**Background**

A rental firm hires out survey aircraft to surveyors, quarries and farms. Its customers photograph several square kilometres a day from sites without a runway. They need a survey drone that rises and lands upright but covers the distance on a wing. A different crew rigs each unit every week. Units travel loose in vans and come back with knocks, so a damaged section must be replaceable from the shelf.

**Goals**

- Carry a 0.8 kg camera payload for 0.9 hours on one charge, flying survey lines at 20 m/s.
- Take off at no more than 8 kg, with a span of no more than 2.5 m.
- Come apart without tools into sections no longer than 1.25 m. No section may fit on the wrong side.
- Land on a flat 3 m mat at a sink rate of 1 m/s without the lens striking anything.
- Bear 3 g in gusts and pull-ups.

**Constraints**

- Volume: 300 aircraft a year.
- Weather: -10 to +40 °C, full sun, dust and light showers.
- Camera: the firm's own. The body is 96 x 127 x 48 mm, with a 62 mm lens that ends 79 mm from the camera's back. Four M3 holes in the back stand at 80 x 110 mm. It looks straight down.
- Battery: the firm's 22.2 V, 16 Ah packs, 90 mm wide, 70 mm high and 148 to 152 mm long, 1.8 kg each. They are changed from above.
- Maker: a light-fabrication workshop. It cannot lay up laminates, and it bonds assemblies by hand in jigs.

# The design

**What 8 kg asks for**

At the mass limit the aircraft weighs 78.5 N. Hover needs 19.6 N from each of four rotors, and control needs a good margin above that. I set 33 N a rotor at peak. The wing must carry 3 x 78.5 = 235 N. A 1 m/s landing brings 4 J to the feet, plus the weight's work while they give.

**Lift rotors that only lift**

Two front rotors could tilt forward and drive the cruise as well. With a lift-to-drag ratio of about 10, cruise takes 7.9 N, or 4 N each from rotors built for 33 N. They would run far from their best point, and each would need a tilting joint that carries full thrust. I use four fixed rotors and one pusher.

The lift propellers are 476 mm across, at 389 mm ahead of and behind the middle. The front discs end at y 151 and the wing starts at y 83. The rear discs also stay clear of the trailing edge.

**Where to cut the wing**

A one-piece wing will not go in the van. Two halves would, but the joint would then sit at the pod, where bending is greatest: about 50 N m at 3 g. I cut just outboard of the screws that hold the rotor booms, at 433 mm from the middle, where an outer panel brings about 18 N m. The centre wing is then the longest section: 866 mm plus two fixed joiners makes 1,116 mm.

**A tail that plugs through the motor**

The tail could hang on the lift booms. They would then run from y 445 to about -800, which is 1,245 mm before any joint is added, and one bent boom would ground the tail too. A pusher behind the tail moves at least 0.2 kg back by 0.6 m. That shifts the balance by 18 mm, and the pack would have to go 67 mm forward to answer it.

So the tail is a 25 mm carbon tube on the pod's axis, and the pusher turns round its root. The motor's fixed spindle is hollow. Two 30 x 42 x 7 bearings run outside it, and a 22 mm keyed spigot enters it, held by an M28 x 1 collar. A 50 N knock at the tailplane puts 50 x 0.48 = 24 N m on the tube, or 55 MPa. The two blades fold aft. Open, they reach 165 mm from an axis only 95 mm above the ground, so this motor runs in flight only. A start on the ground would throw broken blades at the crew, so the autopilot must free this motor only once the lift rotors have climbed to 10 m, well over the crew's heads, and lock it again before they descend. A test must confirm that height.

**Tubes carry, skins only shape**

Without laminating, strength comes from bought carbon tubes.

- **Centre spar, 16 x 14.2 mm:** 50 N m over 153 mm³ gives about 330 MPa. This is the most heavily worked tube, and samples must confirm it.
- **Wing joiner, 14 mm aluminium with a 1.5 mm wall, bent 5°:** 18 N m over 167 mm³ gives 108 MPa.
- **Boom, two 12 x 10 mm tubes:** 33 N at 345 mm gives 65 MPa.
- **Torque tube, 18 x 16 mm, laid at 45°:** one rotor pulling alone twists the wing with 33 x 0.389 = 12.8 N m, or 30 MPa.

Printed nylon skins at 1 mm would weigh about 0.78 kg on the wing. Vacuum-formed ABS at 0.45 mm weighs 0.77 m² x 0.45 mm x 1,050 kg/m³ = 0.36 kg, and one female tool a shape suits 300 a year. So thin a skin needs backing. Foam formers do this in the centre wing, and moulded foam cores in the outer panels and tailplane. The pod is 1.0 mm ABS and the booms are 0.7 mm polycarbonate.

Plastic grows far more than carbon: about 1.3 mm from root to boom in 40 K. The centre skins are therefore fixed to the spars at the root ribs only and slide at their ends, with 1.5 mm of room. The boom shells are fixed at their hardpoints only.

The ribs at the joints, the fin, ailerons and most fittings are sintered PA12, since their shapes are intricate and 300 a year does not repay moulds. Flat pod frames and the plain ribs of the centre wing are 3 mm laser-cut plywood. The eight metal bridges across the boom tubes are sawn from one aluminium extrusion.

**Torque at each axis**

- **Lift rotors:** 33 N through a 0.178 m² disc needs 287 W ideally, or about 480 W at 60%. At 5,500 rpm that is 0.83 N m, against 1.0 peak. Hover at 8 kg needs about 0.49 N m, against 0.6 rated.
- **Pusher:** 7.9 N at 20 m/s through a 65% propeller is 243 W, or 0.29 N m at 8,000 rpm, against 0.4 rated.
- **Ailerons:** at 20 m/s and a hinge coefficient of 0.5, each needs about 0.06 N m. The servo gives 0.25 rated. The rudder is smaller and uses the same servo.
- **Tailplane:** the whole surface turns, on an axis within 2 mm of its quarter chord, so the air hardly twists it.

**Pack forward, camera under the wing**

The pack is the heaviest single item, so it sets the balance. A foam pad presses it back against two fixed tabs, and takes up the spread in pack length. It comes out through a hatch with a hand-turned latch of 25° travel.

The camera hangs on four silicone mounts of 6 N/mm. At 0.8 kg it swings at 28 Hz, less than half the rotor speed in hover. Four rubber bumpers stand 2.5 mm below its body, and the glass is 7 mm below the lens. At 1 m/s, 0.8 kg brings 0.4 J. Mounts and bumpers absorb that in about 4.6 mm.

**Power and leads**

All five motors at peak draw an estimated 159 A, against the pack's 175 A fuse. What that fuse carries when warm has to be worked out; if it is too little, the controllers must limit the current. The battery plug is the isolator. A board over the camera shares out the current, and blind-mating connectors carry it into the wing and each boom. In the centre wing the leads run behind the main spar. Tail leads pass through the spindle and tube. The pusher controller's two supply leads run side by side past the autopilot, so that their fields cancel at the compass.

**Bonding, rigging, repair**

Frames and trays are bonded first, then the pod halves close round them. Electronics go in afterwards through the wing opening, hatch or belly, and come out the same way. Servos and controllers sit behind screwed covers.

In the field, thumb screws hold the wing and booms, draw latches the outer panels, a knurled collar the tail and a knob the tailplane. The right boom's guide pin is at the front and the left boom's at the rear. The panels' connectors are keyed.

**Check against the brief**

- **Payload 0.8 kg:** met. Thrust is 131 N, 1.67 times the weight at 8 kg.
- **0.9 hours:** missed. At the design mass of 6.8 kg I estimate 13 A in cruise and 39 A in hover: 11.7 Ah plus 2 Ah for three minutes' hover. At 7.6 kg it would take about 15 of the 16 Ah. The last 1 Ah is little over a minute's hover, so the autopilot must turn for home on a larger reserve. Its size has to be worked out from the pack's charge at -10 °C and what a second landing attempt takes. Flight time lost to it must be won back in weight: which mass still gives 0.9 hours, and which pieces can be made lighter, has to be worked out too.
- **20 m/s:** to be tested. At 7.6 kg the stall is near 16 m/s, so turns must stay shallow. The autopilot must hold the bank to 30°, where the stall rises to about 17.2 m/s, and start the lift rotors when the speed falls to 18 m/s. Flight tests have to confirm both limits; each start costs charge.
- **8 kg:** not shown yet. The design mass is 6.8 kg, but the pieces as drawn come to about 7.35 kg by rough densities, and heavier foam and leads could bring them to 7.6 kg. The camera is drawn at 0.68 kg, so the full payload adds 0.12 kg. A full mass list, with glue and paint, must prove the 0.3 kg left, and weighing confirm it. Formed skins cost weight that laminate would save.
- **Span:** met, 2.2 m of 2.5 m.
- **Sections:** met. The longest is 1,116 mm of 1,250 mm; the booms are 890 mm with their propellers turned across.
- **No tools, no wrong side, replaceable sections:** the first two are met: every field joint closes by hand, and pins and keys bar a swap. That shelf sections fit is not shown: a panel's joiner and incidence pin have 0.2 mm of play, and the jigs' tolerances for that are still to be set.
- **Landing at 1 m/s:** the lens clears its glass by calculation. Feet and skids need drop tests, and keeping to the 3 m mat needs flight tests. The belly has only about 8 mm of ground clearance, so the mat must be flat, and the feet must take the 4 J within it. Their stiffness has to be worked out.
- **3 g:** to be tested on a loaded wing.
- **Temperature:** room for growth is provided and the skins are painted white; to be tested, also in full sun.
- **Showers and dust:** to be tested. Gaskets close the wing seat, but the belly has air slots, the booms are open by 1.5 mm round each motor, and the pusher's bearings have only shields. These need baffles and seals.
- **Camera and pack:** met. Packs of 148 to 152 mm pass the 154 mm between the hatch's catches, and squeeze the pad by 1 to 5 mm.
- **300 a year:** the processes suit it; bonding hours are not costed, and must be before release.

I have yet to bring the landing reserve, the weight saving, the feet's stiffness, the baffles and seals, and the autopilot's pusher lock, bank and speed limits into the model that follows. All hold up its release: the first and last guard people on the ground, the second the 0.9 hours, and the others the aircraft in landings and showers.

design.py (build123d, millimetres) builds the pieces and their assembly, and ends with product, the parts list, where each made piece names the folder of its shop programs. Its other words: bodies: what moves as one, the first standing still; joins: how the copies of a body hold; joints: a tree, each at 0 in the pose drawn; stops: copies that meet at the end of a range; loops: pins that close a linkage; springs: their two ends; cables: drawn only; order: each copy with the way it comes from, and how far; show: about six seconds of the product at work; bends: pressed aside as the other moves; yearly: how many are made in a year; spec: the ratings, loads, sizes and flows of such a product; drives: what moves each axis; tools: tool points with their payload; balances: it walks, flies, swims or balances. Part 1 of 5:

FILE: design.py
"""Lift-plus-cruise survey aircraft. x runs along the right wing, y forward, z up; the origin is on the floor amid the four rotors."""
import math
from bisect import bisect
from functools import cache
from itertools import accumulate

from build123d import *


WING_WALL, POD_WALL, BOOM_WALL = 0.45, 1.0, 0.7
BOND, SEAM = 0.15, 0.16  # glue line inside a skin, and between two halves
PLY, PRINT_WALL = 3, 1.0
SLIP, SLIP_LAP = 1.5, 8  # a skin grows 1.3 mm along its carbon tubes in 40 K: the room at its free end, and its lap there
CORE_TO, TAIL_CORE_TO, CORE_DRAFT, CORE_GAP = 0.8, 0.7, 1, 0.4  # cores of 50 kg/m3 foam: their share of the chord, draft, and room round printed frames
ROUTED_R, BURR_W, BURR_DEEP = 1.6, 0.6, 0.25  # corners of routed openings; their inner edge is scraped
TAP_D, TAP_PILOT, TAP_LONG, LONG_TAP = 2.2, 1.75, 6.5, 9.5  # thread-forming screws for covers and latches

# Wing: NACA 3412. A station is (span, leading edge y, trailing edge y).
WING_Z, INCIDENCE, DIHEDRAL = 148, 2, 5
CAMBER, CAMBER_AT, WING_THICK, EDGE_HALF = 0.03, 0.4, 0.12, 0.45  # the section
JOINT_X, TAPER_X, WING_LE, WING_TE, JOINT_TE = 433, 340, 83, -133, -115
CENTRE = [(-JOINT_X, WING_LE, JOINT_TE), (-TAPER_X, WING_LE, WING_TE), (TAPER_X, WING_LE, WING_TE), (JOINT_X, WING_LE, JOINT_TE)]
OUTER = [(0, WING_LE, JOINT_TE), (660, 46, -56)]
SKIN_FROM, SKIN_TO = 2, 640  # the drooped tip is a piece of its own
TIP = [(650, 0, 0, 1), (658, 2, 1, 0.95), (664, 6, 3.5, 0.85), (668, 13, 6, 0.7), (670, 24, 7.5, 0.5)]  # span, nose set back, droop, fullness
TIP_HOLLOW_TO = 652  # the tip is solid from where it droops
SPAR_Y, SPAR_Z, SPAR_D, SPAR_BORE = 18, 5, 16, 14.2
REAR_SPAR_Y, REAR_SPAR_D, REAR_SPAR_BORE = -47, 8, 6
SPAR_END, REAR_SPAR_END, OUTER_SPAR_FROM, OUTER_SPAR_END = 426, 415, 6, 205
JOINER_D, JOINER_WALL, JOINER_IN, JOINER_OUT, JOINER_R = 14, 1.5, 100, 125, 60
PIN_D, PIN_LONG, PIN_OUT = 6, 30, 14  # incidence pin
TORQUE_Y, TORQUE_D, TORQUE_BORE, TORQUE_SOCKET = 38, 18, 16, 14  # a tube from each root rib to its boom takes the rotors' pitching moment
FOAM_T, FOAM_X, TAPER_FOAM_X = 20, (18, 89, 121, 153, 194, 229, 264, 312), (342, 372)  # the centre wing's core
JOINER_PIN_D, JOINER_PIN_LONG, JOINER_PIN_X = 2, 20, -4.5  # it sets the joiner's depth and the plane of its bend
CENTRE_RIBS_X, CORE_FROM, TIP_SPIGOT = (170, 290), 24, 8
WEB_T, WEB_TENON, WEB_END, WEB_INSET, WEB_PITCH = 2, 60, 560, 1.2, 24  # the outer panel's slotted shear web; its edges stay clear of the skins
BOLTS_Y, ROOT_BOLT_X, BOLT_D, BOLT_HEAD = (44, -62), 55, 4, 12
ROOT_GRIPS, BOOM_GRIPS, BOLTS_LONG = (22, 14), (27, 20), (35, 28, 20)
KEEL_W, KEEL_Y, KEEL_WALL, BOOM_KEEL_X = 18, (-71, 53), 1.6, 406.5  # seats under the wing
ROOT_RIB_SIDE = 3  # a root rib's sides pass all of a boom's pitching moment round the cable way to the pod
PLUG_Y, PLUG, PLUG_H, SOCKET_DEEP, ROUND_PLUG_D = -12, (10, 32), 18, 14, 12  # connectors between the modules
SOCKET_FLANGE, SOCKET_FLANGE_T, SOCKET_FLANGE_OUT = 1.25, 1.2, 3  # a socket's flange: under its mouth, thick, and standing out
GUIDE_D, GUIDE_LONG, GUIDE_IN, GUIDE_OFFSET = 4, 16, 7, 9  # pins that enter the keels before the connectors meet
GUIDES_Y = (BOLTS_Y[0] - GUIDE_OFFSET, BOLTS_Y[1] + GUIDE_OFFSET)  # the right boom has the front one and the left boom the rear one, so that they cannot be swapped
LATCH_Y, LATCH_Z, LATCH_W, LATCH_IN, LATCH_OUT = -12, 14, 18, 22, 17
LEAD_Y = -31  # the way of the servo leads
PITOT_X, PITOT_Z, PITOT_OUT, PITOT_D = 288, 0.6, 74, 4
PITOT_BACK, BARB_D, BARB_LONG, HOSE_D = 46, 1.4, 7, 2.5  # the pitot ends in two barbs, side by side
PITOT_SLEEVE = (6, PITOT_D - 0.2, 2, 20)  # outside, bore, and its ends along the pitot
SENSOR_BAY, SENSOR_SCREWS, SENSOR, SENSOR_AT = ((236, 320), (21, 45)), ((-37.5, -7), (37.5, 0)), (24, 18, 9), -21  # under the left panel
SENSOR_FRAME, PITOT_BLOCK = 3, 10  # the frame round that window, and the width of the pitot's socket

# Control surfaces
AILERON_ROOT, AILERON_END = (93, -60), (405, -50)  # span and y of the hinge's two ends
RUDDER_ROOT, RUDDER_END = (138, -693), (272, -688)  # z and y of the hinge's two ends
END_GAP, HINGE_PIN_D, HINGE_PIN_OUT = 1, 2, (92.6, 8)  # an aileron's pin runs from the panel's root to just past the aileron
HINGE_PIN_ROOM, HINGE_PIN_FLOOR = 3.5, 1.5  # the panel shrinks along the pin in the cold: the room beyond its free end, and the wall that closes it
HINGE_PIN_SEAT = (5, 8)  # the end rib's boss that holds the pin's root: diameter and length
REAR_WEB_Y, REAR_WEB_WALL = (7.6, 15), 1.6  # the channel ahead of each aileron, measured from its hinge
SERVO_W, SERVO_T, SERVO_AXIS, SERVO_LUGS, SERVO_LUG_T, SERVO_ARM, SERVO_NECK = 30, 10, 7, 36, 2, 16, 2
LINK_LONG, BALL_R, BALL_STAND, EYE_LONG, EYE_DEEP, HORN_T, HORN_LONG = 44, 2.4, 3.6, 14, 7, 2.5, 16
AILERON_HORN, RUDDER_HORN = (150, 15), (80, 16)  # place along the hinge and reach of each ball
SERVO_BAY, COVER_SCREWS, COVER_T = ((101, 163), (10, 62)), ((106, 36), (158, 36)), 1  # measured from the aileron's hinge
FIN_BAY, FIN_COVER_SCREWS, FIN_COVER_X = [(-663, 121), (-614, 121), (-616, 202), (-623, 223), (-663, 223)], ((-624, 126), (-627, 218), (-658.5, 171)), 9  # y and z

# Pod. A row is (y, half width, bottom, top, height of the widest line, fullness above, fullness below, lean at the chine).
POD = [(-228, 34, 61, 129, 95, 2, 2, 0), (-190, 42, 43, 138, 95, 2.5, 2.1, 0), (-130, 54, 23, 145, 98, 4, 2.4, 0), (-40, 68, 11, 151, 104, 3.8, 2.8, 0),
       (80, 77, 10, 153, 108, 3.1, 2.8, 0), (200, 80, 12, 157, 111, 2.6, 2.6, 0.06), (290, 75, 19, 156, 107, 2.3, 2.3, 0.18), (355, 59, 30, 148, 97, 2.1, 2.1, 0.22),
       (400, 39, 43, 129, 86, 2, 2, 0.22), (426, 21, 57, 104, 78, 2, 2, 0.18), (436, 9, 66, 86, 75, 2, 2, 0.1), (438, 3, 71, 78, 74.5, 2, 2, 0)]
POD_DRAFT = 0.035  # slope each side of the seam
HATCH_Y, HATCH_Z, HATCH_GAP, HATCH_LEDGE = (84, 266), 116, 0.6, 7
HATCH_KNOB_D, HATCH_BEZEL_D, HATCH_WING = 30, 40, (38, 8, 15)  # the wing's length, thickness and top
BEZEL_SCREWS, BEZEL_EAR, BEZEL_TOP = [(0, 19), (0, -19)], 9, 2
HATCH_HOLE, HATCH_SHAFT, HATCH_TURN = 14, 8, 25
BAR_D, BAR_LONG, BAR_Z, BAR_BOW, BAR_R = 2.5, 164, -17.5, 1.3, 100  # the latch's spring wire; the catches bow each end down by BAR_BOW degrees
CATCH_IN, CATCH = 7, [(4, -0.85), (0, 0), (-2.4, -0.5), (-18, 3)]  # a catch's underside across x: far flank, pocket, crest and ramp
SEAL_CORD, SEAL_Z = 1.5, (1.4, 2.6)  # the O-ring under the knob and the room that it is squeezed into
SADDLE_Z, SEAT_Z, SADDLE_REAR = 133, 141, -134
SADDLE_POCKETS = [[(47.5, 10), (63, 10), (63, 29), (47.5, 29)], [(47.5, 52), (63, 52), (63, 77.5), (47.5, 77.5)], [(47.5, -50), (60, -50), (60, -34), (47.5, -34)],
                  [(39.5, -122), (46.5, -122), (56, -71), (47.5, -71)]]  # under its right side
GASKET_T, GASKET_GAP = 3, 2.1  # foam tape under the wing, free and squeezed
GASKETS = [[(52, KEEL_Y[1] + 0.3), (52, 78), (47, 73), (47, KEEL_Y[1] + 0.3)], [(52, KEEL_Y[0] - 0.3), (42.5, -131), (38, -127), (47, KEEL_Y[0] - 0.3)]]  # right halves
SCOOP_FLOOR, SCOOP_TOP, SCOOP_BACK = ((52, -113, 60), (36, -168, 79), (28, -187, 55)), (-113, 68), 25  # three points of the floor, start of the upper wall, draft
SCOOP_HOLES = [(6, 5, 5), (5, 12.5, 4.2)]  # in its rear wall: diameter, place along it and above the floor
SIDE_SCREW_Y, PUCK_Y, PUCK_D, PUCK_H, PUCK_LEAD_X = -203, -156, 42, 6, 8
CUT_R = 5.2  # corners of the pod's openings
BELLY_Y, BELLY_Z, BELLY_GAP = (-52, 79), 38, 0.4  # the camera comes out through the belly
LENS_D, LENS_Z, GLASS_Z, GLASS_T, GLASS_LEDGE = 62, 21, 12, 2, 1.5  # the lens has 7 mm of stroke to its window
BUMPER_D, BUMPER_H, BUMPER_GAP, BUMPERS_X = 10, 8, 2.5, 40  # soft stops under the camera's body
BELLY_SCREWS_X, BELLY_SCREWS_Y, BELLY_GRIP = 53, (-8, 56), 3.5
FRAMES_Y = (295, 80, -56)  # rear faces of the nose, front and rear frames
BATTERY_Z, DECK_Z, AVIONICS_Z = 54, 108, 78  # undersides of the trays
BATTERY, CAMERA, CAMERA_Y = (90, 150, 70), (96, 127, 48), 13
PAD, PAD_ROOM, PAD_Z = (50, 18, 10), 7, 70  # a foam pad ahead of the pack takes packs of 148 to 152 mm
BATTERY_Y, STRAP_W = FRAMES_Y[0] - PAD_ROOM - BATTERY[1] / 2, 20
FLOOR_Y, STOP_H = BATTERY_Y - BATTERY[1] / 2 - PLY, 8  # the pad presses the pack against the floor frame's tabs, which set the balance
BATTERY_PLUG_SIZE, BATTERY_PLUG_LONG, BATTERY_FLANGE, POLE_PITCH = (16, 34), 20, 9.8, 14
SOCKET_X, SOCKET_Y, SOCKET_Z = 58, FLOOR_Y - BATTERY_PLUG_SIZE[1] / 2 - SOCKET_FLANGE_OUT, 88  # the battery's socket faces the hatch, beside the pack's way out
SEAM_STRAP = (14, 1)  # it laps the seam of the pod's halves
DAMPER_D, DAMPER_WAIST, DAMPER_H, CAMERA_HOLES = 8, 5, 8, (80, 110)
BOARD_T, POWER_BOARD, POWER_HOLES, POWER_Y, SPACER_H = 1.6, (84, 100), (75, 91), 13, 5
PILOT_BOARD, PILOT_HOLES, PILOT_Y, PILOT_PLATE_T, PILOT_WASHER = (60, 60), (51, 51), -92, 1, 0.5
BAROMETER, BAROMETER_CAP = (12, -14), (8, 6.6, 4)  # its place on the autopilot, and its foam cap
BATTERY_PADS, WING_PADS, CRUISE_PADS, POWER_PORT = (7.5, 21, 33), (35, 6, -7.5), (22, -42), (0, -45)  # x each side and y of the power board's screw terminals
TERMINAL_H = 7  # a ring lug's height over the board
SERVO_PORTS = {"right wing": (16, -7), "left wing": (-16, -7), "tail": (0, -7)}  # the power board's 7.4 V sockets
CAMERA_PORT = (33, -35)  # the camera's supply has a fuse and a socket of its own there
PILOT_PORTS = {"power": (9, 25.5), "camera": (-11, 25.5), "right wing": (25.5, 10), "left wing": (-25.5, 10), "radio": (25.5, -10), "cruise": (-25.5, -10), "receiver": (-11, -25.5), "tail": (6, -25.5)}
RECEIVER_Y, RADIO_Y = -148, -88
COOLER_Y, COOLER_Z, COOLER_TILT, COOLER_LONG, COOLER_CUT = -146, 32, 16, 78, 4.5  # the cruise controller's plate lies in the open air under the pod
SKIDS_Y, FEET_X = (FLOOR_Y + PLY / 2, -100), (120, 48)  # front and rear: the wide pair gives the track, the rear pair stays under the belly
SKID_W, SKID_STRUT, FOOT_D, FOOT_H = 12, 4.5, 15, 15

# Booms and lift rotors
BOOM_X, BOOM_Z, CANT = 408, 124, 6
BOOM_LONG, BOOM_W, BOOM_H, BOOM_R, BOOM_DRAFT = 890, 56, 24, 10, 3
BOOM_TUBE_X, BOOM_TUBE_D, BOOM_TUBE_BORE = 19, 12, 10
ROTOR_Y, MOTOR_D, MOTOR_H, LAMP_Y = 389, 60, 25, 126
MOTOR_BASE_D, MOTOR_PCD = 32, 25  # the usual motor face, 4 x M3
MOUNT_LONG, HARDPOINT_LONG, MOUNT_BAR, MOUNT_RIB, MOUNT_HOLE = 36, 28, 3, 7, 10
LEAD_HOLE, LEAD_OFFSET, GROMMET = 7.5, 11.5, (7.4, 6.6, 7)  # for a motor's three 16 AWG leads; a sleeve keeps them off the metal
ESC_Y, ESC, ESC_PLUG, SPREADER = 290, (20, 44, 8), (16, 5, 7), (30, 72, 1)  # speed controllers
BOOM_STRIP, BOOM_STRIP_Y, BOLT_INSERT_D = (6, 290, 1), 224, 6  # strips that lap the boom's seams; steel threads for its thumb screws
SPREADER_SCREWS = [(11.5, 32), (-11.5, -32)]
MOUNT_TOP = BOOM_H / 2 - BOOM_WALL - BOND
ADAPTER_H, ADAPTER_EAR, ADAPTER_LONG, ADAPTER_SCREWS = 6, 10, 46, 34
PROP_R, PROP_HUB_D, PROP_HUB_H, PROP_PILOT, PROP_SCREWS, CAP_T = 238, 22, 6, 4, 12, 2
ROTOR_ANGLES = {"front left": 94, "front right": 139, "rear left": 55, "rear right": 4}
LIFT_BLADE = [(7, 8, -8, 0, 5.6), (21, 10, -11, 6, 5), (40, 13, -23, 19, 4.2), (64, 16, -30, 20, 3.8), (100, 16, -29, 14, 3.2), (150, 12, -25, 9, 2.6),
              (200, 5, -21, 7, 1.9), (226, 0, -19, 6, 1.5), (PROP_R, -4, -18, 6, 1.1)]  # radius, leading edge, trailing edge, pitch angle, thickness

# Cruise drive, measured aft from the motor frame
AXIS_Z, MOTOR_FRAME_Y, CRUISE_ANGLE = 95, -193, 58
FLANGE_D, FLANGE_T, FLANGE_PCD, STATOR_BORE, STATOR_D, STATOR_Z = 63.5, 3, 58, 32, 52, (7, 21)  # the flange's screws stand outside the stator
FLANGE_PILOT, FLANGE_VENT_D, FLANGE_VENT_PCD = (24, 3), LEAD_HOLE, 44
BEARING_BORE, BEARING_D, BEARING_W, BEARINGS_Z = 30, 42, 7, (24, 35)  # 6806
BEARING_PRESS, BEARING_SLIDE, WAVE_H = 0.03, 0.03, 1  # the turning rings stay tight and the fixed ones free up to 50 K of warming; room of the wave spring
MAGNET_D, HUB_D, HUB_END, YOKE_D, YOKE_T, YOKE_PCD = 58, 61, 42, 64, 3, 50
REGISTER_D, REGISTER_H, REGISTER_PLAY = 60, 2, 0.03  # the yoke's lip centres it on the hub
PIVOT_R, ROOT_R, ROOT_T, LUG_T = 26, 5, 8, 5
SPRING_WIRE, SPRING_R, SPRING_PITCH, SPRING_COILS, SPRING_PRELOAD = 0.8, 4, 0.85, 9, 50  # the blades' return springs
HOOK_X, HOOK_R, HOOK_LONG, ARBOR_LONG, PIVOT_LONG, PIVOT_PLAIN = 9, 1.6, 11, 9, 33, 26
SPINDLE_END, SOCKET_FLOOR, SPIGOT_D, SPIGOT_END, SPIGOT_BORE, KEY_R = 56, 12, 22, 113, 19, 8.5
COLLAR_THREAD, COLLAR_D, COLLAR_Z, COLLAR_LIP, SHOULDER_D = 28, 33, (47.1, 62), 3, 26.5
COLLAR_MOUTH, COLLAR_THREAD_Z, COLLAR_RING_D = 29, 48.8, 26  # its plain mouth drags on an O-ring, so that it cannot shake loose
RING_GROOVE, RING_T, RING_LAND, VENT_D = 28.6, 1.5, 2.2, 5.5  # DIN 471 for a 30 mm shaft
CRUISE_BLADE = [(9, 3.5, -3.5, 10, 5.5), (26, 8, -9, 30, 4.5), (50, 12, -14, 27, 3.2), (85, 11, -13, 19, 2.4), (120, 7, -9, 15, 1.6), (139, 2, -4, 13, 1)]

# Tail. A fin station is (z, leading edge y, trailing edge y); a tailplane station has its fullness as well.
TUBE_D, TUBE_BORE, TUBE_Y = 25, 23, (-255.5, -632)
FIN, FIN_THICK = [(100, -573, -723), (276, -620, -718)], 0.12
FIN_CAP = [(286, -626, -718, 0.85), (292, -634, -718, 0.6), (295, -646, -718, 0.25)]
VENTRAL = [(33, -628, -690, 0.4), (36, -614, -694, 0.7), (45, -603, -698, 0.8), (92, -578, -712, 0.7)]
FAIRING = [(-570, 14, 14), (-573, 16, 16), (-582, 16.5, 16.5), (-635, 15.5, 16), (-690, 8.5, 12), (-720, 4, 6)]  # y, half width, half height
ANTENNA_Y, ANTENNA_D, ANTENNA_Z, ANTENNA_H, BULGE_Z = -661, 26, 298, 37, 238
TAILPLANE = [(0, -696, -834, 1), (214, -714, -807, 1), (235, -720, -804.5, 0.98), (247, -730, -803, 0.9), (253, -746, -802, 0.7), (255, -766, -802, 0.45)]
TAIL_Z, TAIL_THICK, TAIL_PIVOT_Y, TAIL_SPAR_Y, KNOB_Y = 102, 0.08, -735, -751, -763
NOTCH_Y, TANG_W, ROCKER_W, TAIL_SEAT, DOWEL_D, DOWEL_LONG, KNOB_D, KNOB_H = -745, 12, 26, 5.7, 3, 20, 16, 18
TAIL_SOLE, TAIL_SPAR_END = (40, 34), 190  # the tailplane's seat on its rocker, with the knob in its middle
AXLE_D, AXLE_LONG, TAIL_BEARING, TAIL_BLOCK_X = 5, 14, (3, 8, 4), 32  # the tailplane turns on two 693 bearings
TAIL_SERVO_BALL, TAIL_BALL = (SERVO_ARM, -647, 126), (18, -741, 127)  # the two ends of the tailplane's pushrod, the front one

# Frames of the modules
WING = Pos(0, 0, WING_Z) * Rot(INCIDENCE, 0, 0)
JOINT = Pos(JOINT_X, 0, SPAR_Z) * Rot(0, -DIHEDRAL, 0) * Pos(0, 0, -SPAR_Z)
PANEL = WING * JOINT
BOOM = Pos(BOOM_X, 0, BOOM_Z) * Rot(0, -CANT, 0)
CRUISE = Location(Plane((0, MOTOR_FRAME_Y, AXIS_Z), x_dir=(1, 0, 0), z_dir=(0, -1, 0)))
TAIL = Pos(0, 0, TAIL_Z)
UPRIGHT = Location(Plane((0, 0, 0), x_dir=(0, 0, 1), z_dir=(-1, 0, 0)))  # a wing stood on end: span up
FAR = 1500


# ---------------------------------------------------------------- shapes that several pieces are cut from

def block(x=(-FAR, FAR), y=(-FAR, FAR), z=(-FAR, FAR)):
    """A box between limits; a limit left out is open."""
    (x0, x1), (y0, y1), (z0, z1) = sorted(x), sorted(y), sorted(z)
    return Solid.make_box(x1 - x0, y1 - y0, z1 - z0, Plane((x0, y0, z0)))


def rod(d, start, end):
    way = Vector(end) - Vector(start)
    return Solid.make_cylinder(d / 2, way.length, Plane(start, z_dir=way))


def about(middle, size):
    return middle - size / 2, middle + size / 2


def prism(outline, z=(-60, 60)):
    """An upright prism on corners (x, y) or (x, y, radius)."""
    face = Face(Wire.make_polygon([(p[0], p[1], z[0]) for p in outline]))
    for p in outline:
        if len(p) > 2:
            face = face.fillet_2d(p[2], [face.vertices().sort_by_distance((p[0], p[1], z[0]))[0]])
    return Solid.extrude(face, (0, 0, z[1] - z[0]))


def window(x, y, r=ROUTED_R):
    """The corners of a rounded rectangle."""
    return [(x[0], y[0], r), (x[1], y[0], r), (x[1], y[1], r), (x[0], y[1], r)]


def point(place, x=0, y=0, z=0):
    return (place * Pos(x, y, z)).position


def way(place, x=0, y=0, z=1):
    return point(place, x, y, z) - place.position


def opposite(place, flip="x"):
    """The place on the left side, for a piece that is mirrored, or symmetric, along its own axis flip."""
    seen = lambda v, sign=1: Vector(-v.X, v.Y, v.Z) * sign
    return Location(Plane(seen(place.position), x_dir=seen(way(place, 1, 0, 0), -1 if flip == "x" else 1), z_dir=seen(way(place), -1 if flip == "z" else 1)))


def both(place, flip="x"):
    """Right, then left."""
    return [place, opposite(place, flip)]


def left(shape):
    return shape.mirror(Plane.YZ)


def between(rows, at):
    """The row at a place between two stations."""
    k = min(max(bisect([r[0] for r in rows], at), 1), len(rows) - 1)
    a, b = rows[k - 1], rows[k]
    return tuple(u + (v - u) * (at - a[0]) / (b[0] - a[0]) for u, v in zip(a, b))


def thickness(s):
    """NACA four-digit half thickness at the share s of the chord; 1 at its thickest."""
    return 10 * (0.2969 * math.sqrt(s) - 0.126 * s - 0.3516 * s**2 + 0.2843 * s**3 - 0.1036 * s**4)


def mean_line(s):
    return 1 - ((s - CAMBER_AT) / (CAMBER_AT if s < CAMBER_AT else 1 - CAMBER_AT)) ** 2


def foil_at(station, y, thick=WING_THICK, camber=CAMBER):
    """Height of the mean line, and half the thickness, at y."""
    chord = station[1] - station[2]
    s = (station[1] - y) / chord
    return camber * chord * mean_line(s), thick * chord / 2 * thickness(s) + EDGE_HALF * s**3


def foil(station, inset=0, side=0, thick=WING_THICK, camber=CAMBER, to=1, droop=0):
    """An aerofoil across x, inset from the outside, as far back as the share to. With side 1 or -1, only that surface, closed well past the chord plane."""
    x, front, back, full = (*station, 1)[:4]
    chord, nose = front - back, front - 1.1 * inset
    shares = [to * (1 - math.cos(k * math.pi / 24)) for k in range(13)]

    def spot(s, face):
        y = nose - s * (nose - back - inset)
        half = (thick * full * chord / 2 - inset) * thickness(s) + (EDGE_HALF - inset) * s**3
        return Vector(x, y, camber * chord * mean_line((front - y) / chord) * min(1, 30 * s) + face * half - droop)

    face = side or 1
    points = [spot(s, -face) for s in shares[3 if side else 12:0:-1]] + [spot(s, face) for s in shares]
    curve = Edge.make_spline(points, parameters=list(range(len(points))))
    corners = [points[-1], *([Vector(x, p.Y, -face * 15) for p in (points[-1], points[0])] if side else []), points[0]]
    return Wire([curve, *(Edge.make_line(a, b) for a, b in zip(corners, corners[1:]))])


def panel(stations, inset=0, side=0, **section):
    return Solid.make_loft([foil(s, inset, side, **section) for s in stations], ruled=True)


def stretch(stations, start, end):
    """The stations from start to end of the span."""
    return [between(stations, start), *(s for s in stations if start < s[0] < end), between(stations, end)]


def wing_room(stations, start, end, to=0.86):
    """What a rib may fill."""
    return panel(stretch(stations, start, end), WING_WALL + BOND, to=to)


def foam_core(plan, room, ways=()):
    """What the room inside the skins holds of a plan, with draft each way from the chord plane."""
    with BuildPart() as core:
        with BuildSketch():
            Polygon(*plan, align=None)
        extrude(amount=20, both=True, taper=CORE_DRAFT)
        add(room, mode=Mode.INTERSECT)
        for cut in ways:
            add(cut, mode=Mode.SUBTRACT)
    return core.part


def on_chord(stations, x, to):
    """The point (x, y) at the share to of the chord."""
    _, front, back, *_ = between(stations, x)
    return x, front - to * (front - back)


def half_space(side):
    return block(z=(side * SEAM / 2, side * FAR))


def smooth(rows, count):
    """Rows at even steps along curves that pass through the given rows and never overshoot them."""
    steps = [math.hypot(b[0] - a[0], 4 * (b[1] - a[1])) for a, b in zip(rows, rows[1:])]
    rates = [[(v - u) / h for u, v in zip(a, b)] for a, b, h in zip(rows, rows[1:], steps)]
    slopes = [rates[0], *([2 * p * q / (p + q) if p * q > 0 else 0 for p, q in zip(a, b)] for a, b in zip(rates, rates[1:])), rates[-1]]
    starts, out = [0, *accumulate(steps)], []
    for i in range(count):
        s = i * starts[-1] / (count - 1)
        k = min(bisect(starts, s), len(steps)) - 1
        h, t = steps[k], (s - starts[k]) / steps[k]
        out.append([(1 + 2 * t) * (1 - t) ** 2 * a + t * (1 - t) ** 2 * h * p + t * t * (3 - 2 * t) * b + t * t * (t - 1) * h * q
                    for a, b, p, q in zip(rows[k], rows[k + 1], slopes[k], slopes[k + 1])])
    return out


def pod_section(y, half, bottom, top, mid, full_top, full_bottom, lean):
    """Four quarter superellipses. They lean in from the chine, and have draft from the seams along spine and keel."""
    edges, step = [], math.pi / 16
    for high, power in ((top - mid, full_top), (bottom - mid, full_bottom)):
        inward, down, shares = lean * abs(high), math.copysign(POD_DRAFT * half, high), []
        for k in range(9):
            c, s = abs(math.cos(k * step)), math.sin(k * step)
            reach = (c**power + s**power) ** (-1 / power)
            shares.append((c * reach, s * reach))
        for side in (1, -1):
            points = [Vector(side * (half - inward * v) * u, y, mid + (high - down * u) * v) for u, v in shares]
            ways = [Vector(-side * inward, 0, high - down) * step, Vector(-side * (half - inward), 0, down) * step]
            edges.append(Edge.make_spline(points, ways, parameters=list(range(9)), scale=False))
    return Wire(edges)


@cache
def pod_body(inset=0):
    """The pod without its scoops, inset from the outside. It runs a little past the open tail."""
    rows = smooth([between(POD, POD[0][0] - 8), *POD[1:]], 30)
    if inset:
        inner = []
        for k, r in enumerate(rows):
            a, b = rows[max(k - 1, 0)], rows[min(k + 1, len(rows) - 1)]
            slopes = [math.atan2(b[i] - a[i], b[0] - a[0]) for i in (1, 2, 3)]
            shift = inset * math.sin(slopes[0])
            less = [(inset - abs(shift * math.sin(s))) / math.cos(s) if k < len(rows) - 1 else 0.4 for s in slopes]
            inner.append([r[0] + shift, r[1] - less[0], r[2] + less[1], r[3] - less[2], *r[4:]])
        rows = inner
    return Solid.make_loft([pod_section(*r) for r in rows])


def scoop_walls():
    """The floor, upper wall and rear wall of the sunken air inlet on the right flank: planes through its corner that look into it."""
    front, corner, foot = map(Vector, SCOOP_FLOOR)
    floor = (foot - front).cross(corner - front).normalized()
    floor *= math.copysign(1, floor.X)
    walls = [Plane(corner, z_dir=floor)]
    for end in (Vector(front.X, *SCOOP_TOP), foot):
        across = floor.cross(end - corner).normalized()
        across *= math.copysign(1, across.dot((front + foot) / 2 - corner))
        walls.append(Plane(corner, z_dir=across * math.cos(math.radians(SCOOP_BACK)) + floor * math.sin(math.radians(SCOOP_BACK))))
    return walls


def scoop(grown=0):
    pocket = block((15, 90), (-200, -95), (30, 110))
    for wall in scoop_walls():
        pocket &= Location(wall.offset(-grown)) * block(z=(0, FAR))
    return pocket


def pod_room(y, z=(-FAR, FAR), more=0):
    """What frames and fittings may fill, over a length y."""
    return pod_body(POD_WALL + BOND + more) & block(y=y, z=z)


def pod_top(y):
    """The place on the pod's spine at y, lying on its slope."""
    a, b = (max(p.Z for p, _ in pod_body().find_intersection_points(Axis((0, y + d, 0), (0, 0, 1)))) for d in (-1, 1))
    return Pos(0, y, (a + b) / 2) * Rot(math.degrees(math.atan2(b - a, 2)), 0, 0)


@cache
def boom_half(inset=0):
    """The upper half of a boom, as a solid."""
    with BuildPart() as half:
        with BuildSketch():
            SlotOverall(BOOM_LONG - 2 * inset, BOOM_W - 2 * inset, rotation=90)
        extrude(amount=BOOM_H / 2 - inset, taper=BOOM_DRAFT)
        fillet(half.edges().group_by(Axis.Z)[-1], BOOM_R - inset)
    return half.part


def tailplane_half(inset=0):
    """The upper surface of the tailplane and what lies under it."""
    rows = [(x - (0.8 * inset if k == len(TAILPLANE) - 1 else 0.4 * inset * (k > 1)), *rest) for k, (x, *rest) in enumerate(TAILPLANE)]
    section = dict(thick=TAIL_THICK, camber=0)
    rows = [(x, front, back, max(full, 3.5 * inset / (TAIL_THICK * (front - back)))) for x, front, back, full in rows]
    return panel([(-x, *rest) for x, *rest in rows[:0:-1]] + rows, inset, 1, **section)


def fin_foil(station, inset=0, to=1):
    return UPRIGHT * foil(station, inset, thick=FIN_THICK, camber=0, to=to)


def fin_blade(inset=0, to=1):
    return Solid.make_loft([fin_foil(s, inset, to) for s in FIN], ruled=True)


def fairing(inset=0, rows=FAIRING):
    return Solid.make_loft([Wire.make_ellipse(w - inset, h + 0.01 - inset, Plane((0, y, AXIS_Z), x_dir=(1, 0, 0), z_dir=(0, -1, 0))) for y, w, h in rows], ruled=True)


def blade(rows):
    """A propeller blade along x that turns about z, leading edge toward +y."""
    sections = []
    for r, front, back, pitch, thick in rows:
        chord = (front - back) / math.cos(math.radians(pitch))
        nose = front / math.cos(math.radians(pitch))
        sections.append(Rot(pitch, 0, 0) * foil((r, nose, nose - chord), thick=thick / chord, camber=0.002 * pitch, to=0.97, droop=0.001 * pitch * chord))
    return Solid.make_loft(sections)


def turned(profile):
    """A solid of revolution about z, from corners (diameter, z)."""
    return Solid.revolve(Face(Wire.make_polygon([(d / 2, 0, z) for d, z in profile])), 360, Axis.Z)


def funnel(d, mouth, inward, wide=0.5):
    """The lead-in of a hole of diameter d."""
    return Location(Plane(mouth, z_dir=inward)) * turned([(0, -0.05), (d + 2 * wide + 0.1, -0.05), (d - 0.1, wide + 0.05), (0, wide + 0.05)])


def grown(opening, by):
    """An upright opening made wider all round."""
    floor, box = opening.faces().sort_by(Axis.Z)[0], opening.bounding_box()
    return Solid.extrude(Face(floor.outer_wire().offset_2d(by)), (0, 0, box.size.Z))


def hole(d, x, y):
    return rod(d, (x, y, -60), (x, y, 60))


def hinge_line(root, end):
    """A frame with x along a hinge and y forward, and the hinge's length."""
    run = Vector(end) - Vector(root)
    forward = Vector(0, 1, 0) - run.normalized() * run.normalized().Y
    return Location(Plane(root, x_dir=run, z_dir=run.cross(forward))), run.length


AILERON_HINGE, AILERON_LONG = hinge_line(*((x, y, foil_at(between(OUTER, x), y)[0]) for x, y in (AILERON_ROOT, AILERON_END)))
RUDDER_HINGE, RUDDER_LONG = hinge_line(*((0, y, z) for z, y in (RUDDER_ROOT, RUDDER_END)))
# Each end of a control surface: along the hinge, nose radius, chord behind the hinge, drop of the trailing edge
AILERON_ENDS = [(at, foil_at(between(OUTER, x), y)[1], y - between(OUTER, x)[2], foil_at(between(OUTER, x), y)[0]) for at, (x, y) in ((0, AILERON_ROOT), (AILERON_LONG, AILERON_END))]
RUDDER_ENDS = [(at, foil_at(between(FIN, z), y, FIN_THICK, 0)[1], y - between(FIN, z)[2], 0) for at, (z, y) in ((0, RUDDER_ROOT), (RUDDER_LONG, RUDDER_END))]


def flap(ends, inset=0, start=None, end=None):
    """A round nose on the hinge line, and a wedge behind it."""
    sections = []
    for at in (ends[0][0] if start is None else start, ends[1][0] if end is None else end):
        x, r, chord, drop = between(ends, at)
        short = 1 - (inset - 0.2) / (r - EDGE_HALF) if inset else 1
        r, edge = r - inset, 0.3 if inset else EDGE_HALF
        corners = [(x, 0, -r), (x, -chord * short, -drop * short - edge), (x, -chord * short, -drop * short + edge), (x, 0, r)]
        sections.append(Wire([Edge.make_three_point_arc(corners[-1], (x, r, 0), corners[0]), *(Edge.make_line(a, b) for a, b in zip(corners, corners[1:]))]))
    return Solid.make_loft(sections, ruled=True)


def servo_place(ball, tip, along):
    """The frame of a servo's output whose arm carries a ball at ball: x along its shaft, the arm toward -z."""
    along, tip = Vector(along), Vector(tip)
    return Location(Plane(Vector(ball) - tip * SERVO_ARM - along * (BALL_STAND + HORN_T), x_dir=along, z_dir=-tip))


AILERON_SERVO = AILERON_HINGE * servo_place((AILERON_HORN[0], LINK_LONG, -AILERON_HORN[1]), (0, 0, -1), (1, 0, 0))
RUDDER_SERVO = RUDDER_HINGE * servo_place((RUDDER_HORN[0], LINK_LONG, -RUDDER_HORN[1]), (0, 0, -1), (1, 0, 0))
TAIL_SERVO = servo_place(TAIL_SERVO_BALL, (1, 0, 0), (0, 0, -1))
CASES = [AILERON_SERVO, RUDDER_SERVO * Rot(180, 0, 0), TAIL_SERVO]  # each case lies toward its own -y
LUGS = [(-SERVO_NECK - SERVO_W / 2, SERVO_AXIS - SERVO_W / 2 + side * SERVO_LUGS / 2) for side in (1, -1)]


def horn_place(reach_at):
    """The frame of a horn on a control surface: its hole at the origin, its plate in x and y, its foot toward +y."""
    return Location(Plane((reach_at[0] - BALL_STAND - HORN_T / 2, 0, -reach_at[1]), x_dir=(0, 1, 0), z_dir=(1, 0, 0)))


def horn_slot():
    return block((-13.1, -1.9), (0, HORN_LONG + 0.1), about(0, HORN_T + 0.2)) + block((-13.1, 4), (-4, HORN_LONG - 4), about(0, HORN_T + 0.2))


# ---------------------------------------------------------------- wing

ROOT_SEAT = WING.inverse() * Pos(0, 0, SEAT_Z)
BOOM_SEAT = WING.inverse() * BOOM * Pos(0, 0, BOOM_H / 2)
LATCH = Pos(JOINT_X, LATCH_Y, LATCH_Z)
LATCH_SCREWS, KEEPER_SCREWS = [(-17, 4), (-17, -4)], [(12, 4), (12, -4)]
WING_PLUG = Location(Plane((-0.6, LEAD_Y, SPAR_Z), x_dir=(0, 1, 0), z_dir=(1, 0, 0)))  # in the outer panel's frame


def keel_window(x, more=0.5, slip=0):
    return prism(window(about(x, KEEL_W + 2 * max(more, slip)), (KEEL_Y[0] - more, KEEL_Y[1] + more), 3 + more))


def under_panel(x, y, measured_from):
    """The point on the outer panel's underside below a point of the frame measured_from."""
    p = point(measured_from, x, y)
    mean, half = foil_at(between(OUTER, p.X), p.Y)
    return Vector(p.X, p.Y, mean - half)


def cover_place(bay, measured_from):
    """The middle of a cover, flush in the underside."""
    (x0, x1), (y0, y1) = bay
    x, y, under = (x0 + x1) / 2, (y0 + y1) / 2, lambda x, y: under_panel(x, y, measured_from)
    run, forward = under(x1, y) - under(x0, y), under(x, y1) - under(x, y0)
    return Location(Plane(under(x, y), x_dir=run, z_dir=run.cross(forward))) * Pos(0, 0, COVER_T / 2)


COVER, SENSOR_COVER = cover_place(SERVO_BAY, AILERON_HINGE), cover_place(SENSOR_BAY, Location())
HINGE_PIN = (-HINGE_PIN_OUT[0], AILERON_LONG + HINGE_PIN_OUT[1])
HINGE_RIBS, HINGE_BOSSES = (-END_GAP - 0.3, AILERON_LONG + END_GAP + 0.3), (-END_GAP - 8.3, HINGE_PIN[1] + HINGE_PIN_ROOM + HINGE_PIN_FLOOR)  # along the hinge: the ribs' inner faces, and the outer ends of their bosses
BAY_MIDDLE = [sum(v) / 2 for v in SERVO_BAY]
COVER_HOLES = [(x - BAY_MIDDLE[0], y - BAY_MIDDLE[1]) for x, y in COVER_SCREWS]


def by_hinge(x, y):
    """The panel's x and y of a point that is measured from the aileron's hinge."""
    return tuple(point(AILERON_HINGE, x, y))[:2]


def from_hinge(corners):
    """An upright opening whose corners are measured from the aileron's hinge."""
    return prism([(*by_hinge(x, y), r) for x, y, r in corners])


def centre_openings(side):
    if side < 0:
        return [("seat window", keel_window(s * x, slip=slip)) for x, slip in ((ROOT_BOLT_X, 0), (BOOM_KEEL_X, SLIP)) for s in (1, -1)]
    heads = [point(Pos(ROOT_BOLT_X, 0, 0) * ROOT_SEAT, 0, y, g + 4) for y, g in zip(BOLTS_Y, ROOT_GRIPS)] + [point(BOOM_SEAT, 0, y, g + 3) for y, g in zip(BOLTS_Y, BOOM_GRIPS)]
    bolts = [("thumb screw hole", hole(BOLT_HEAD + 2 * SLIP, s * p.X, p.Y)) for p in heads for s in (1, -1)]
    return bolts + [("latch notch", prism(window(sorted((s * (JOINT_X - LATCH_IN), s * (JOINT_X + 6))), about(LATCH_Y, LATCH_W)))) for s in (1, -1)]


def outer_openings(side, hand):
    """hand: 1 right, -1 left."""
    (_, r0, *_), (_, r1, *_) = AILERON_ENDS
    edge = lambda r: math.sqrt((r + 0.7) ** 2 - (r - 1.6) ** 2)  # the skin stops 0.7 clear of the aileron's nose
    x0, x1 = -END_GAP, AILERON_LONG + END_GAP
    found = [("aileron", from_hinge([(x0, -60, ROUTED_R), (x1, -50, ROUTED_R), (x1, edge(r1), ROUTED_R), (x0, edge(r0), ROUTED_R)]))]
    if side > 0:
        found.append(("latch notch", prism(window((-6, LATCH_OUT + 1), about(LATCH_Y, LATCH_W)))))
    else:
        found.append(("servo window", from_hinge(window(*SERVO_BAY, 3))))
    if hand < 0:
        nose = between(OUTER, PITOT_X)[1]
        found.append(("pitot notch", prism(window(about(PITOT_X, PITOT_SLEEVE[0] + 0.6), (nose - 4.5, nose + 5)))))
    if hand < 0 and side < 0:
        found.append(("sensor window", prism(window(*SENSOR_BAY, 3))))
    return found if hand > 0 else [(what, left(opening)) for what, opening in found]


def centre_form(side, inset=0, past=0):
    return panel(stretch(CENTRE, SLIP - JOINT_X - past, JOINT_X - SLIP + past), inset, side)


def outer_form(side, hand, inset=0, past=0):
    form = panel(stretch(OUTER, SKIN_FROM - past, SKIN_TO + past), inset, side)
    return form if hand > 0 else left(form)


def skin(outside, inside, wall, keep, openings):
    """A formed skin: the outside less the room inside, trimmed and routed. inside gives that room at an inset."""
    with BuildPart() as formed:
        add(outside)
        add(inside(wall), mode=Mode.SUBTRACT)
        add(keep, mode=Mode.INTERSECT)
        add([opening for _, opening in openings], mode=Mode.SUBTRACT)
        scraped = inside(wall - BURR_DEEP)
        add([scraped & (keep & grown(opening, BURR_W)) for _, opening in openings], mode=Mode.SUBTRACT)
    return formed.part


def centre_skin(side):
    return skin(centre_form(side), lambda inset: centre_form(side, inset, 2), WING_WALL, half_space(side), centre_openings(side))


def outer_skin(side, hand):
    return skin(outer_form(side, hand), lambda inset: outer_form(side, hand, inset, 5), WING_WALL, half_space(side), outer_openings(side, hand))


def make_centre_upper_skin():
    return centre_skin(1)


def make_centre_lower_skin():
    return centre_skin(-1)


def make_right_upper_skin():
    return outer_skin(1, 1)


def make_right_lower_skin():
    return outer_skin(-1, 1)


def make_left_upper_skin():
    return outer_skin(1, -1)


def make_left_lower_skin():
    return outer_skin(-1, -1)


def across(d, y, x=(-FAR, FAR)):
    """A round bar along the span, at the height of the spars."""
    return rod(d, (x[0], y, SPAR_Z), (x[1], y, SPAR_Z))


def cable_way(x, y, high=11):
    return Location(Plane((0, 0, SPAR_Z), x_dir=(0, 1, 0), z_dir=(1, 0, 0))) * prism(window(y, about(0, high), high / 2 - 0.5), x)


def hardpoint(x, seat, grips, guide_y, sockets, side):
    """A box rib on a keel that passes through the lower skin. It carries both spars, two thumb screws, a power plug, and on the sides named a socket for the torque tube."""
    span, ends = about(x, KEEL_W), [(x + s * KEEL_W / 2, x + s * (KEEL_W / 2 + TORQUE_SOCKET)) for s in sockets]
    room = wing_room(CENTRE, span[0] - TORQUE_SOCKET - 1, span[1] + TORQUE_SOCKET + 1)
    hollow = prism(window(about(x, KEEL_W - 2 * side), (KEEL_Y[0] + KEEL_WALL, KEEL_Y[1] - KEEL_WALL), 1.5))
    with BuildPart() as rib:
        add(block(span) - block(about(x, KEEL_W - 2 * side)))
        for y, grip in zip(BOLTS_Y, grips):
            add(seat * rod(BOLT_HEAD + 4, (0, y, grip - 3), (0, y, 40)))
        add([across(SPAR_D + 3, SPAR_Y, span), across(REAR_SPAR_D + 3, REAR_SPAR_Y, span), *(across(TORQUE_D + 3, TORQUE_Y, end) for end in ends)])
        add(room, mode=Mode.INTERSECT)
        add((keel_window(x, 0) & block(z=(-30, 0)) & seat * block(z=(0, FAR))) - (hollow & seat * block(z=(KEEL_WALL, FAR))))
        add(seat * block(about(0, PLUG[0] + 3), about(PLUG_Y, PLUG[1] + 3), (0, PLUG_H / 2)))
        add(seat * rod(GUIDE_D + 4, (0, guide_y, 0), (0, guide_y, GUIDE_LONG - GUIDE_IN + 1)))
        for y, grip in zip(BOLTS_Y, grips):
            add(seat * rod(BOLT_D + 5, (0, y, 0), (0, y, grip - 1)))
            add([seat * rod(BOLT_D + 0.5, (0, y, -1), (0, y, 40)), seat * rod(BOLT_HEAD + 1, (0, y, grip), (0, y, 50))], mode=Mode.SUBTRACT)
        add(seat * block(about(0, PLUG[0] + 0.2), about(PLUG_Y, PLUG[1] + 0.2), (-1, PLUG_H + 0.5)), mode=Mode.SUBTRACT)
        add([seat * rod(GUIDE_D + 0.2, (0, guide_y, -1), (0, guide_y, GUIDE_LONG - GUIDE_IN + 1.5)), seat * funnel(GUIDE_D + 0.2, (0, guide_y, 0), (0, 0, 1), 1)], mode=Mode.SUBTRACT)
        add([cut for floor, mouth in ends for cut in (across(TORQUE_D + 0.2, TORQUE_Y, (floor, mouth)), funnel(TORQUE_D + 0.2, (mouth, TORQUE_Y, SPAR_Z), (floor - mouth, 0, 0), 0.4))], mode=Mode.SUBTRACT)
        add([funnel(d + 0.2, (face, y, SPAR_Z), (x - face, 0, 0)) for face in (x + s * KEEL_W / 2 for s in sockets) for d, y in ((SPAR_D, SPAR_Y), (REAR_SPAR_D, REAR_SPAR_Y))], mode=Mode.SUBTRACT)
        add([across(SPAR_D + 0.2, SPAR_Y), across(REAR_SPAR_D + 0.2, REAR_SPAR_Y), cable_way((x - 12, x + 12), (-38, 4), 12)], mode=Mode.SUBTRACT)
    return rib.part


def make_root_rib():
    """One rib serves both sides."""
    return hardpoint(0, ROOT_SEAT, ROOT_GRIPS, GUIDES_Y[0], (1, -1), ROOT_RIB_SIDE)


def latch_pocket():
    return prism(window((JOINT_X - LATCH_IN, JOINT_X + LATCH_OUT), about(LATCH_Y, LATCH_W)), (LATCH_Z, 40))


def latch_pilots(places):
    return [LATCH * rod(TAP_PILOT, (x, y, 1), (x, y, -9)) for x, y in places]

def boom_rib(guide_y):
    """The boom's hardpoint and the centre wing's end wall. The skins lap its rim and slide on it."""
    inner = BOOM_KEEL_X + KEEL_W / 2 - 1
    with BuildPart() as rib:
        add([block((JOINT_X - 2.5, JOINT_X)), block((JOINT_X - LATCH_IN - 1.5, JOINT_X), about(LATCH_Y, LATCH_W + 4), (LATCH_Z - 2, 40))])
        add(block((JOINT_X - SLIP_LAP, JOINT_X)) - panel(stretch(CENTRE, 400, JOINT_X + 2), WING_WALL + BOND + PRINT_WALL, to=0.8))
        add([LATCH * rod(6, (x, y, -1), (x, y, -7)) for x, y in LATCH_SCREWS])
        add([across(SPAR_D + 3, SPAR_Y, (inner, JOINT_X)), across(REAR_SPAR_D + 3, REAR_SPAR_Y, (inner, JOINT_X)), across(ROUND_PLUG_D + 3.5, LEAD_Y, (JOINT_X - 11, JOINT_X))])
        add(wing_room(CENTRE, 400, JOINT_X + 1), mode=Mode.INTERSECT)
        add(hardpoint(BOOM_KEEL_X, BOOM_SEAT, BOOM_GRIPS, guide_y, (-1,), KEEL_WALL))
        add([latch_pocket(), *latch_pilots(LATCH_SCREWS)], mode=Mode.SUBTRACT)
        add([across(SPAR_D + 0.2, SPAR_Y, (0, SPAR_END + 0.2)), across(JOINER_D + 1, SPAR_Y), across(REAR_SPAR_D + 0.2, REAR_SPAR_Y, (0, REAR_SPAR_END + 0.1))], mode=Mode.SUBTRACT)
        add(Pos(JOINT_X + JOINER_PIN_X, SPAR_Y, SPAR_Z) * rod(JOINER_PIN_D + 0.1, (0, -JOINER_PIN_LONG / 2 - 1, 0), (0, WING_LE, 0)), mode=Mode.SUBTRACT)
        add([JOINT * across(PIN_D + 0.2, REAR_SPAR_Y, (-PIN_OUT - 1, 5)), JOINT * across(ROUND_PLUG_D + 0.2, LEAD_Y, (-15, 5))], mode=Mode.SUBTRACT)
    return rib.part


def make_right_boom_rib():
    return boom_rib(GUIDES_Y[0])


def make_left_boom_rib():
    return left(boom_rib(GUIDES_Y[1]))


@cache
def make_right_end_rib():
    """The outer panel's root. Its flange fills the wedge that the dihedral opens; the spar floats in its socket."""
    from_wing = JOINT.inverse()
    with BuildPart() as rib:
        add([block((-3, 4.5)), block((0, LATCH_OUT + 3), about(LATCH_Y, LATCH_W + 4), (LATCH_Z - 4, 40))])
        add([from_wing * LATCH * rod(6, (x, y, -1), (x, y, -7)) for x, y in KEEPER_SCREWS])
        add([across(SPAR_D + 2.4, SPAR_Y, (0, 16)), across(PIN_D + 4, REAR_SPAR_Y, (0, PIN_LONG - PIN_OUT + 2)), across(ROUND_PLUG_D + 3.5, LEAD_Y, (0, 9))])
        add(AILERON_HINGE * rod(HINGE_PIN_SEAT[0], (HINGE_PIN[0], 0, 0), (HINGE_PIN[0] + HINGE_PIN_SEAT[1], 0, 0)))
        add(wing_room(OUTER, -2, 25), mode=Mode.INTERSECT)
        add(panel(stretch(OUTER, -3, SKIN_FROM - SEAM)))
        add(from_wing * block((0, JOINT_X + SEAM)), mode=Mode.SUBTRACT)
        add([from_wing * cut for cut in (latch_pocket(), *latch_pilots(KEEPER_SCREWS))], mode=Mode.SUBTRACT)
        add([across(SPAR_D + 0.2, SPAR_Y, (OUTER_SPAR_FROM - SLIP, 30)), across(JOINER_D + 1, SPAR_Y), across(ROUND_PLUG_D + 0.2, LEAD_Y), across(PIN_D + 0.1, REAR_SPAR_Y, (-5, PIN_LONG - PIN_OUT))], mode=Mode.SUBTRACT)
        add([AILERON_HINGE * rod(d, (HINGE_PIN[0] - 5, 0, 0), (HINGE_PIN[0] + deep, 0, 0)) for d, deep in ((HINGE_PIN_D + 0.2, 10), (7, 2.5))], mode=Mode.SUBTRACT)  # room to grip the hinge pin
    return rib.part


def make_left_end_rib():
    return left(make_right_end_rib())


RIB_FLAT = Plane((0, 0, 0), x_dir=(0, 1, 0), z_dir=(1, 0, 0))  # a plywood rib's x and y are the wing's y and z


def rib_outline(station):
    return RIB_FLAT.to_local_coords(Face(foil((0, *station[1:]), WING_WALL + BOND, to=0.84)))


def centre_former(station, thick, play):
    """It is threaded on the spars and the torque tube; the leads pass through its slot."""
    with BuildPart() as rib:
        with BuildSketch():
            add(rib_outline(station))
            for y, d in ((SPAR_Y, SPAR_D), (REAR_SPAR_Y, REAR_SPAR_D), (TORQUE_Y, TORQUE_D)):
                with Locations((y, SPAR_Z)):
                    Circle((d + play) / 2, mode=Mode.SUBTRACT)
            with Locations((-18, SPAR_Z + 0.3)):
                SlotOverall(38, 10, mode=Mode.SUBTRACT)
        extrude(amount=thick / 2, both=True)
    return rib.part


def make_centre_rib():
    return centre_former(CENTRE[1], PLY, 0.2)


def make_foam_former():
    """Rigid closed-cell foam, bonded to the skins and sliding on the tubes: it leaves no more than 18 mm of skin free, and backs the seam at the nose."""
    return centre_former(CENTRE[1], FOAM_T, 0.3)


def make_taper_former():
    return centre_former(between(CENTRE, TAPER_FOAM_X[-1] + FOAM_T / 2), FOAM_T, 0.3)


def web_outline(stations, y, inset, **section):
    """Top and bottom edges of an upright web at y, as points (span, z)."""
    edges = [[], []]
    for station in stations:
        faces = [foil_at(station, y + d, **section) for d in about(0, PLY)]
        edges[0].append((station[0], min(mean + half for mean, half in faces) - inset))
        edges[1].append((station[0], max(mean - half for mean, half in faces) + inset))
    return edges[1] + edges[0][::-1]


def make_outer_web():
    """It carries the spar on toward the tip. Its tenon is bonded into the spar's bore and its faces to the outer core; it touches no skin."""
    start = OUTER_SPAR_END + 0.1
    with BuildPart() as web:
        with BuildSketch():
            Polygon(*web_outline([between(OUTER, x) for x in (start, (start + WEB_END) / 2, WEB_END)], SPAR_Y, WEB_INSET), align=None)
            with Locations((start - WEB_TENON, SPAR_Z)):
                Rectangle(WEB_TENON + 5, math.sqrt(SPAR_BORE**2 - WEB_T**2) - 0.2, align=(Align.MIN, Align.CENTER))
            for x in range(OUTER_SPAR_END + 2 * WEB_PITCH, WEB_END - WEB_PITCH // 2, WEB_PITCH):
                mean, half = foil_at(between(OUTER, x), SPAR_Y)
                with Locations((x, mean)):
                    SlotOverall(WEB_PITCH - 6, round(0.8 * (half - WEB_INSET), 1), mode=Mode.SUBTRACT)
        extrude(amount=WEB_T / 2, both=True)
    return web.part


WEB_FACES, SPAR_FACES, PAST_NOSE = about(SPAR_Y, WEB_T + 2 * BOND), about(SPAR_Y, SPAR_D + 2 * CORE_GAP), WING_LE + 5
CORE_REAR, CORE_BAY = REAR_WEB_Y[1] + CORE_GAP, (SERVO_BAY[0][0] - 1 - CORE_GAP, SERVO_BAY[0][1] + 1 + CORE_GAP)  # measured from the aileron's hinge


def core_seam(hand, end, back):
    """The corners where the nose core (end 0) or the outer core (end 1) stops, from y = back to the nose. On the left they pass round the pitot mount."""
    if hand > 0:
        x = about(PITOT_X, 2 * BOND)[end]
        return [(x, back), (x, PAST_NOSE)]
    more = SENSOR_FRAME + CORE_GAP
    bay, front, x = SENSOR_BAY[0][end] + (-more, more)[end], SENSOR_BAY[1][1] + more, about(PITOT_X, PITOT_BLOCK + 2 * CORE_GAP)[end]
    return [(bay, back), (bay, front), (x, front), (x, PAST_NOSE)]


def core_ways(hand):
    """The way of the servo's lead, along the root core."""
    return [cable_way((hand * (CORE_FROM - 12), hand * OUTER_SPAR_END), about(LEAD_Y + 2, 10), 6)]


def panel_core(plan, hand, ways=()):
    room = wing_room(OUTER, CORE_FROM - 5, SKIN_TO)
    return foam_core(plan, room, ways) if hand > 0 else foam_core([(-x, y) for x, y in plan[::-1]], left(room), ways)


def nose_core(hand):
    """Rigid foam ahead of the spar. It backs both skins, so that their seam carries no load."""
    return panel_core([(CORE_FROM, PAST_NOSE), (CORE_FROM, SPAR_FACES[1]), *core_seam(hand, 0, SPAR_FACES[1])], hand)


def root_core(hand):
    """It fills the bay between spar and hinge pin, up to the servo."""
    boss, servo = HINGE_BOSSES[0] - CORE_GAP, by_hinge(CORE_BAY[0], SERVO_BAY[1][1] + 4)[0]
    plan = [(CORE_FROM, SPAR_FACES[0]), (CORE_FROM, by_hinge(boss, 2)[1]), by_hinge(boss, 2), by_hinge(boss, CORE_REAR), by_hinge(CORE_BAY[0], CORE_REAR), (servo, SPAR_FACES[0])]
    return panel_core(plan, hand, core_ways(hand))


def outer_core(hand):
    """It straddles the web, and is bonded to it and to both skins."""
    boss, servo, tip = by_hinge(HINGE_BOSSES[1] + 2 * CORE_GAP, CORE_REAR), by_hinge(CORE_BAY[1], CORE_REAR), SKIN_TO - TIP_SPIGOT - CORE_GAP
    plan = [(servo[0], WEB_FACES[0]), servo, boss, on_chord(OUTER, boss[0], CORE_TO), on_chord(OUTER, tip, CORE_TO), (tip, PAST_NOSE), *core_seam(hand, 1, WEB_FACES[1])[::-1],
            *((WEB_END + SLIP, y) for y in WEB_FACES[::-1])]
    return panel_core(plan, hand)


def make_right_nose_core():
    return nose_core(1)


def make_left_nose_core():
    return nose_core(-1)


def make_right_root_core():
    return root_core(1)


def make_left_root_core():
    return root_core(-1)


def make_right_outer_core():
    return outer_core(1)


def make_left_outer_core():
    return outer_core(-1)


def lug_posts(case, side):
    """Two posts behind a servo's lugs, on the side of its z that side gives, and their pilot holes."""
    posts = [case * block(about(x, 9), (y - 2.8 * s, y + 8.5 * s), (side * SERVO_LUG_T / 2, side * 14)) for (x, y), s in zip(LUGS, (1, -1))]
    return posts, [case * rod(TAP_PILOT, (x, y, 0), (x, y, side * 6.1)) for x, y in LUGS]


@cache
def make_right_aileron_frame():
    """Rear web, hinge ribs and servo frame in one piece."""
    (x0, x1), (y0, y1) = SERVO_BAY
    posts, pilots = lug_posts(AILERON_SERVO, 1)
    near, far = HINGE_RIBS
    with BuildPart() as frame:
        add(AILERON_HINGE * block((near - 2, far + 2), REAR_WEB_Y, (-20, 20)))
        add(panel(stretch(OUTER, 60, 440), WING_WALL + BOND + REAR_WEB_WALL, to=0.8) & AILERON_HINGE * block((near + 6, far - 14), (REAR_WEB_Y[0] + REAR_WEB_WALL, FAR)), mode=Mode.SUBTRACT)
        add(AILERON_HINGE * (block((x0 - 1, x1 + 1), (8, y1 + 1), (-20, 20)) - block((x0 + 1, x1 - 1), (y0 + 1, y1 - 1))))
        add([AILERON_HINGE * block(x, (-8, REAR_WEB_Y[1]), (-20, 20)) for x in ((near - 3.5, near), (far, far + 5))])
        add([AILERON_HINGE * rod(6, (a, 0, 0), (b, 0, 0)) for a, b in zip(HINGE_BOSSES, HINGE_RIBS)])
        add([*posts, *(COVER * block(about(x + math.copysign(1, x), 8), about(y, 7), (0, 20)) for x, y in COVER_HOLES)])
        add(wing_room(OUTER, 70, 430), mode=Mode.INTERSECT)
        add(COVER * block(about(0, x1 - x0 - 0.2), about(0, y1 - y0 - 0.2), (-5, COVER_T / 2)), mode=Mode.SUBTRACT)
        add([*pilots, *(COVER * rod(TAP_PILOT, (x, y, 0), (x, y, 8)) for x, y in COVER_HOLES)], mode=Mode.SUBTRACT)
        add(AILERON_HINGE * rod(HINGE_PIN_D + 0.1, (-20, 0, 0), (HINGE_PIN[1] + HINGE_PIN_ROOM, 0, 0)), mode=Mode.SUBTRACT)
        add([AILERON_HINGE * funnel(HINGE_PIN_D + 0.1, (x, 0, 0), (1, 0, 0), wide) for x, wide in ((HINGE_BOSSES[0], 1.1), (far, 0.5))], mode=Mode.SUBTRACT)
        add(cable_way((186, 197.5), (-34, -24), 7), mode=Mode.SUBTRACT)
    return frame.part


def make_left_aileron_frame():
    return left(make_right_aileron_frame())
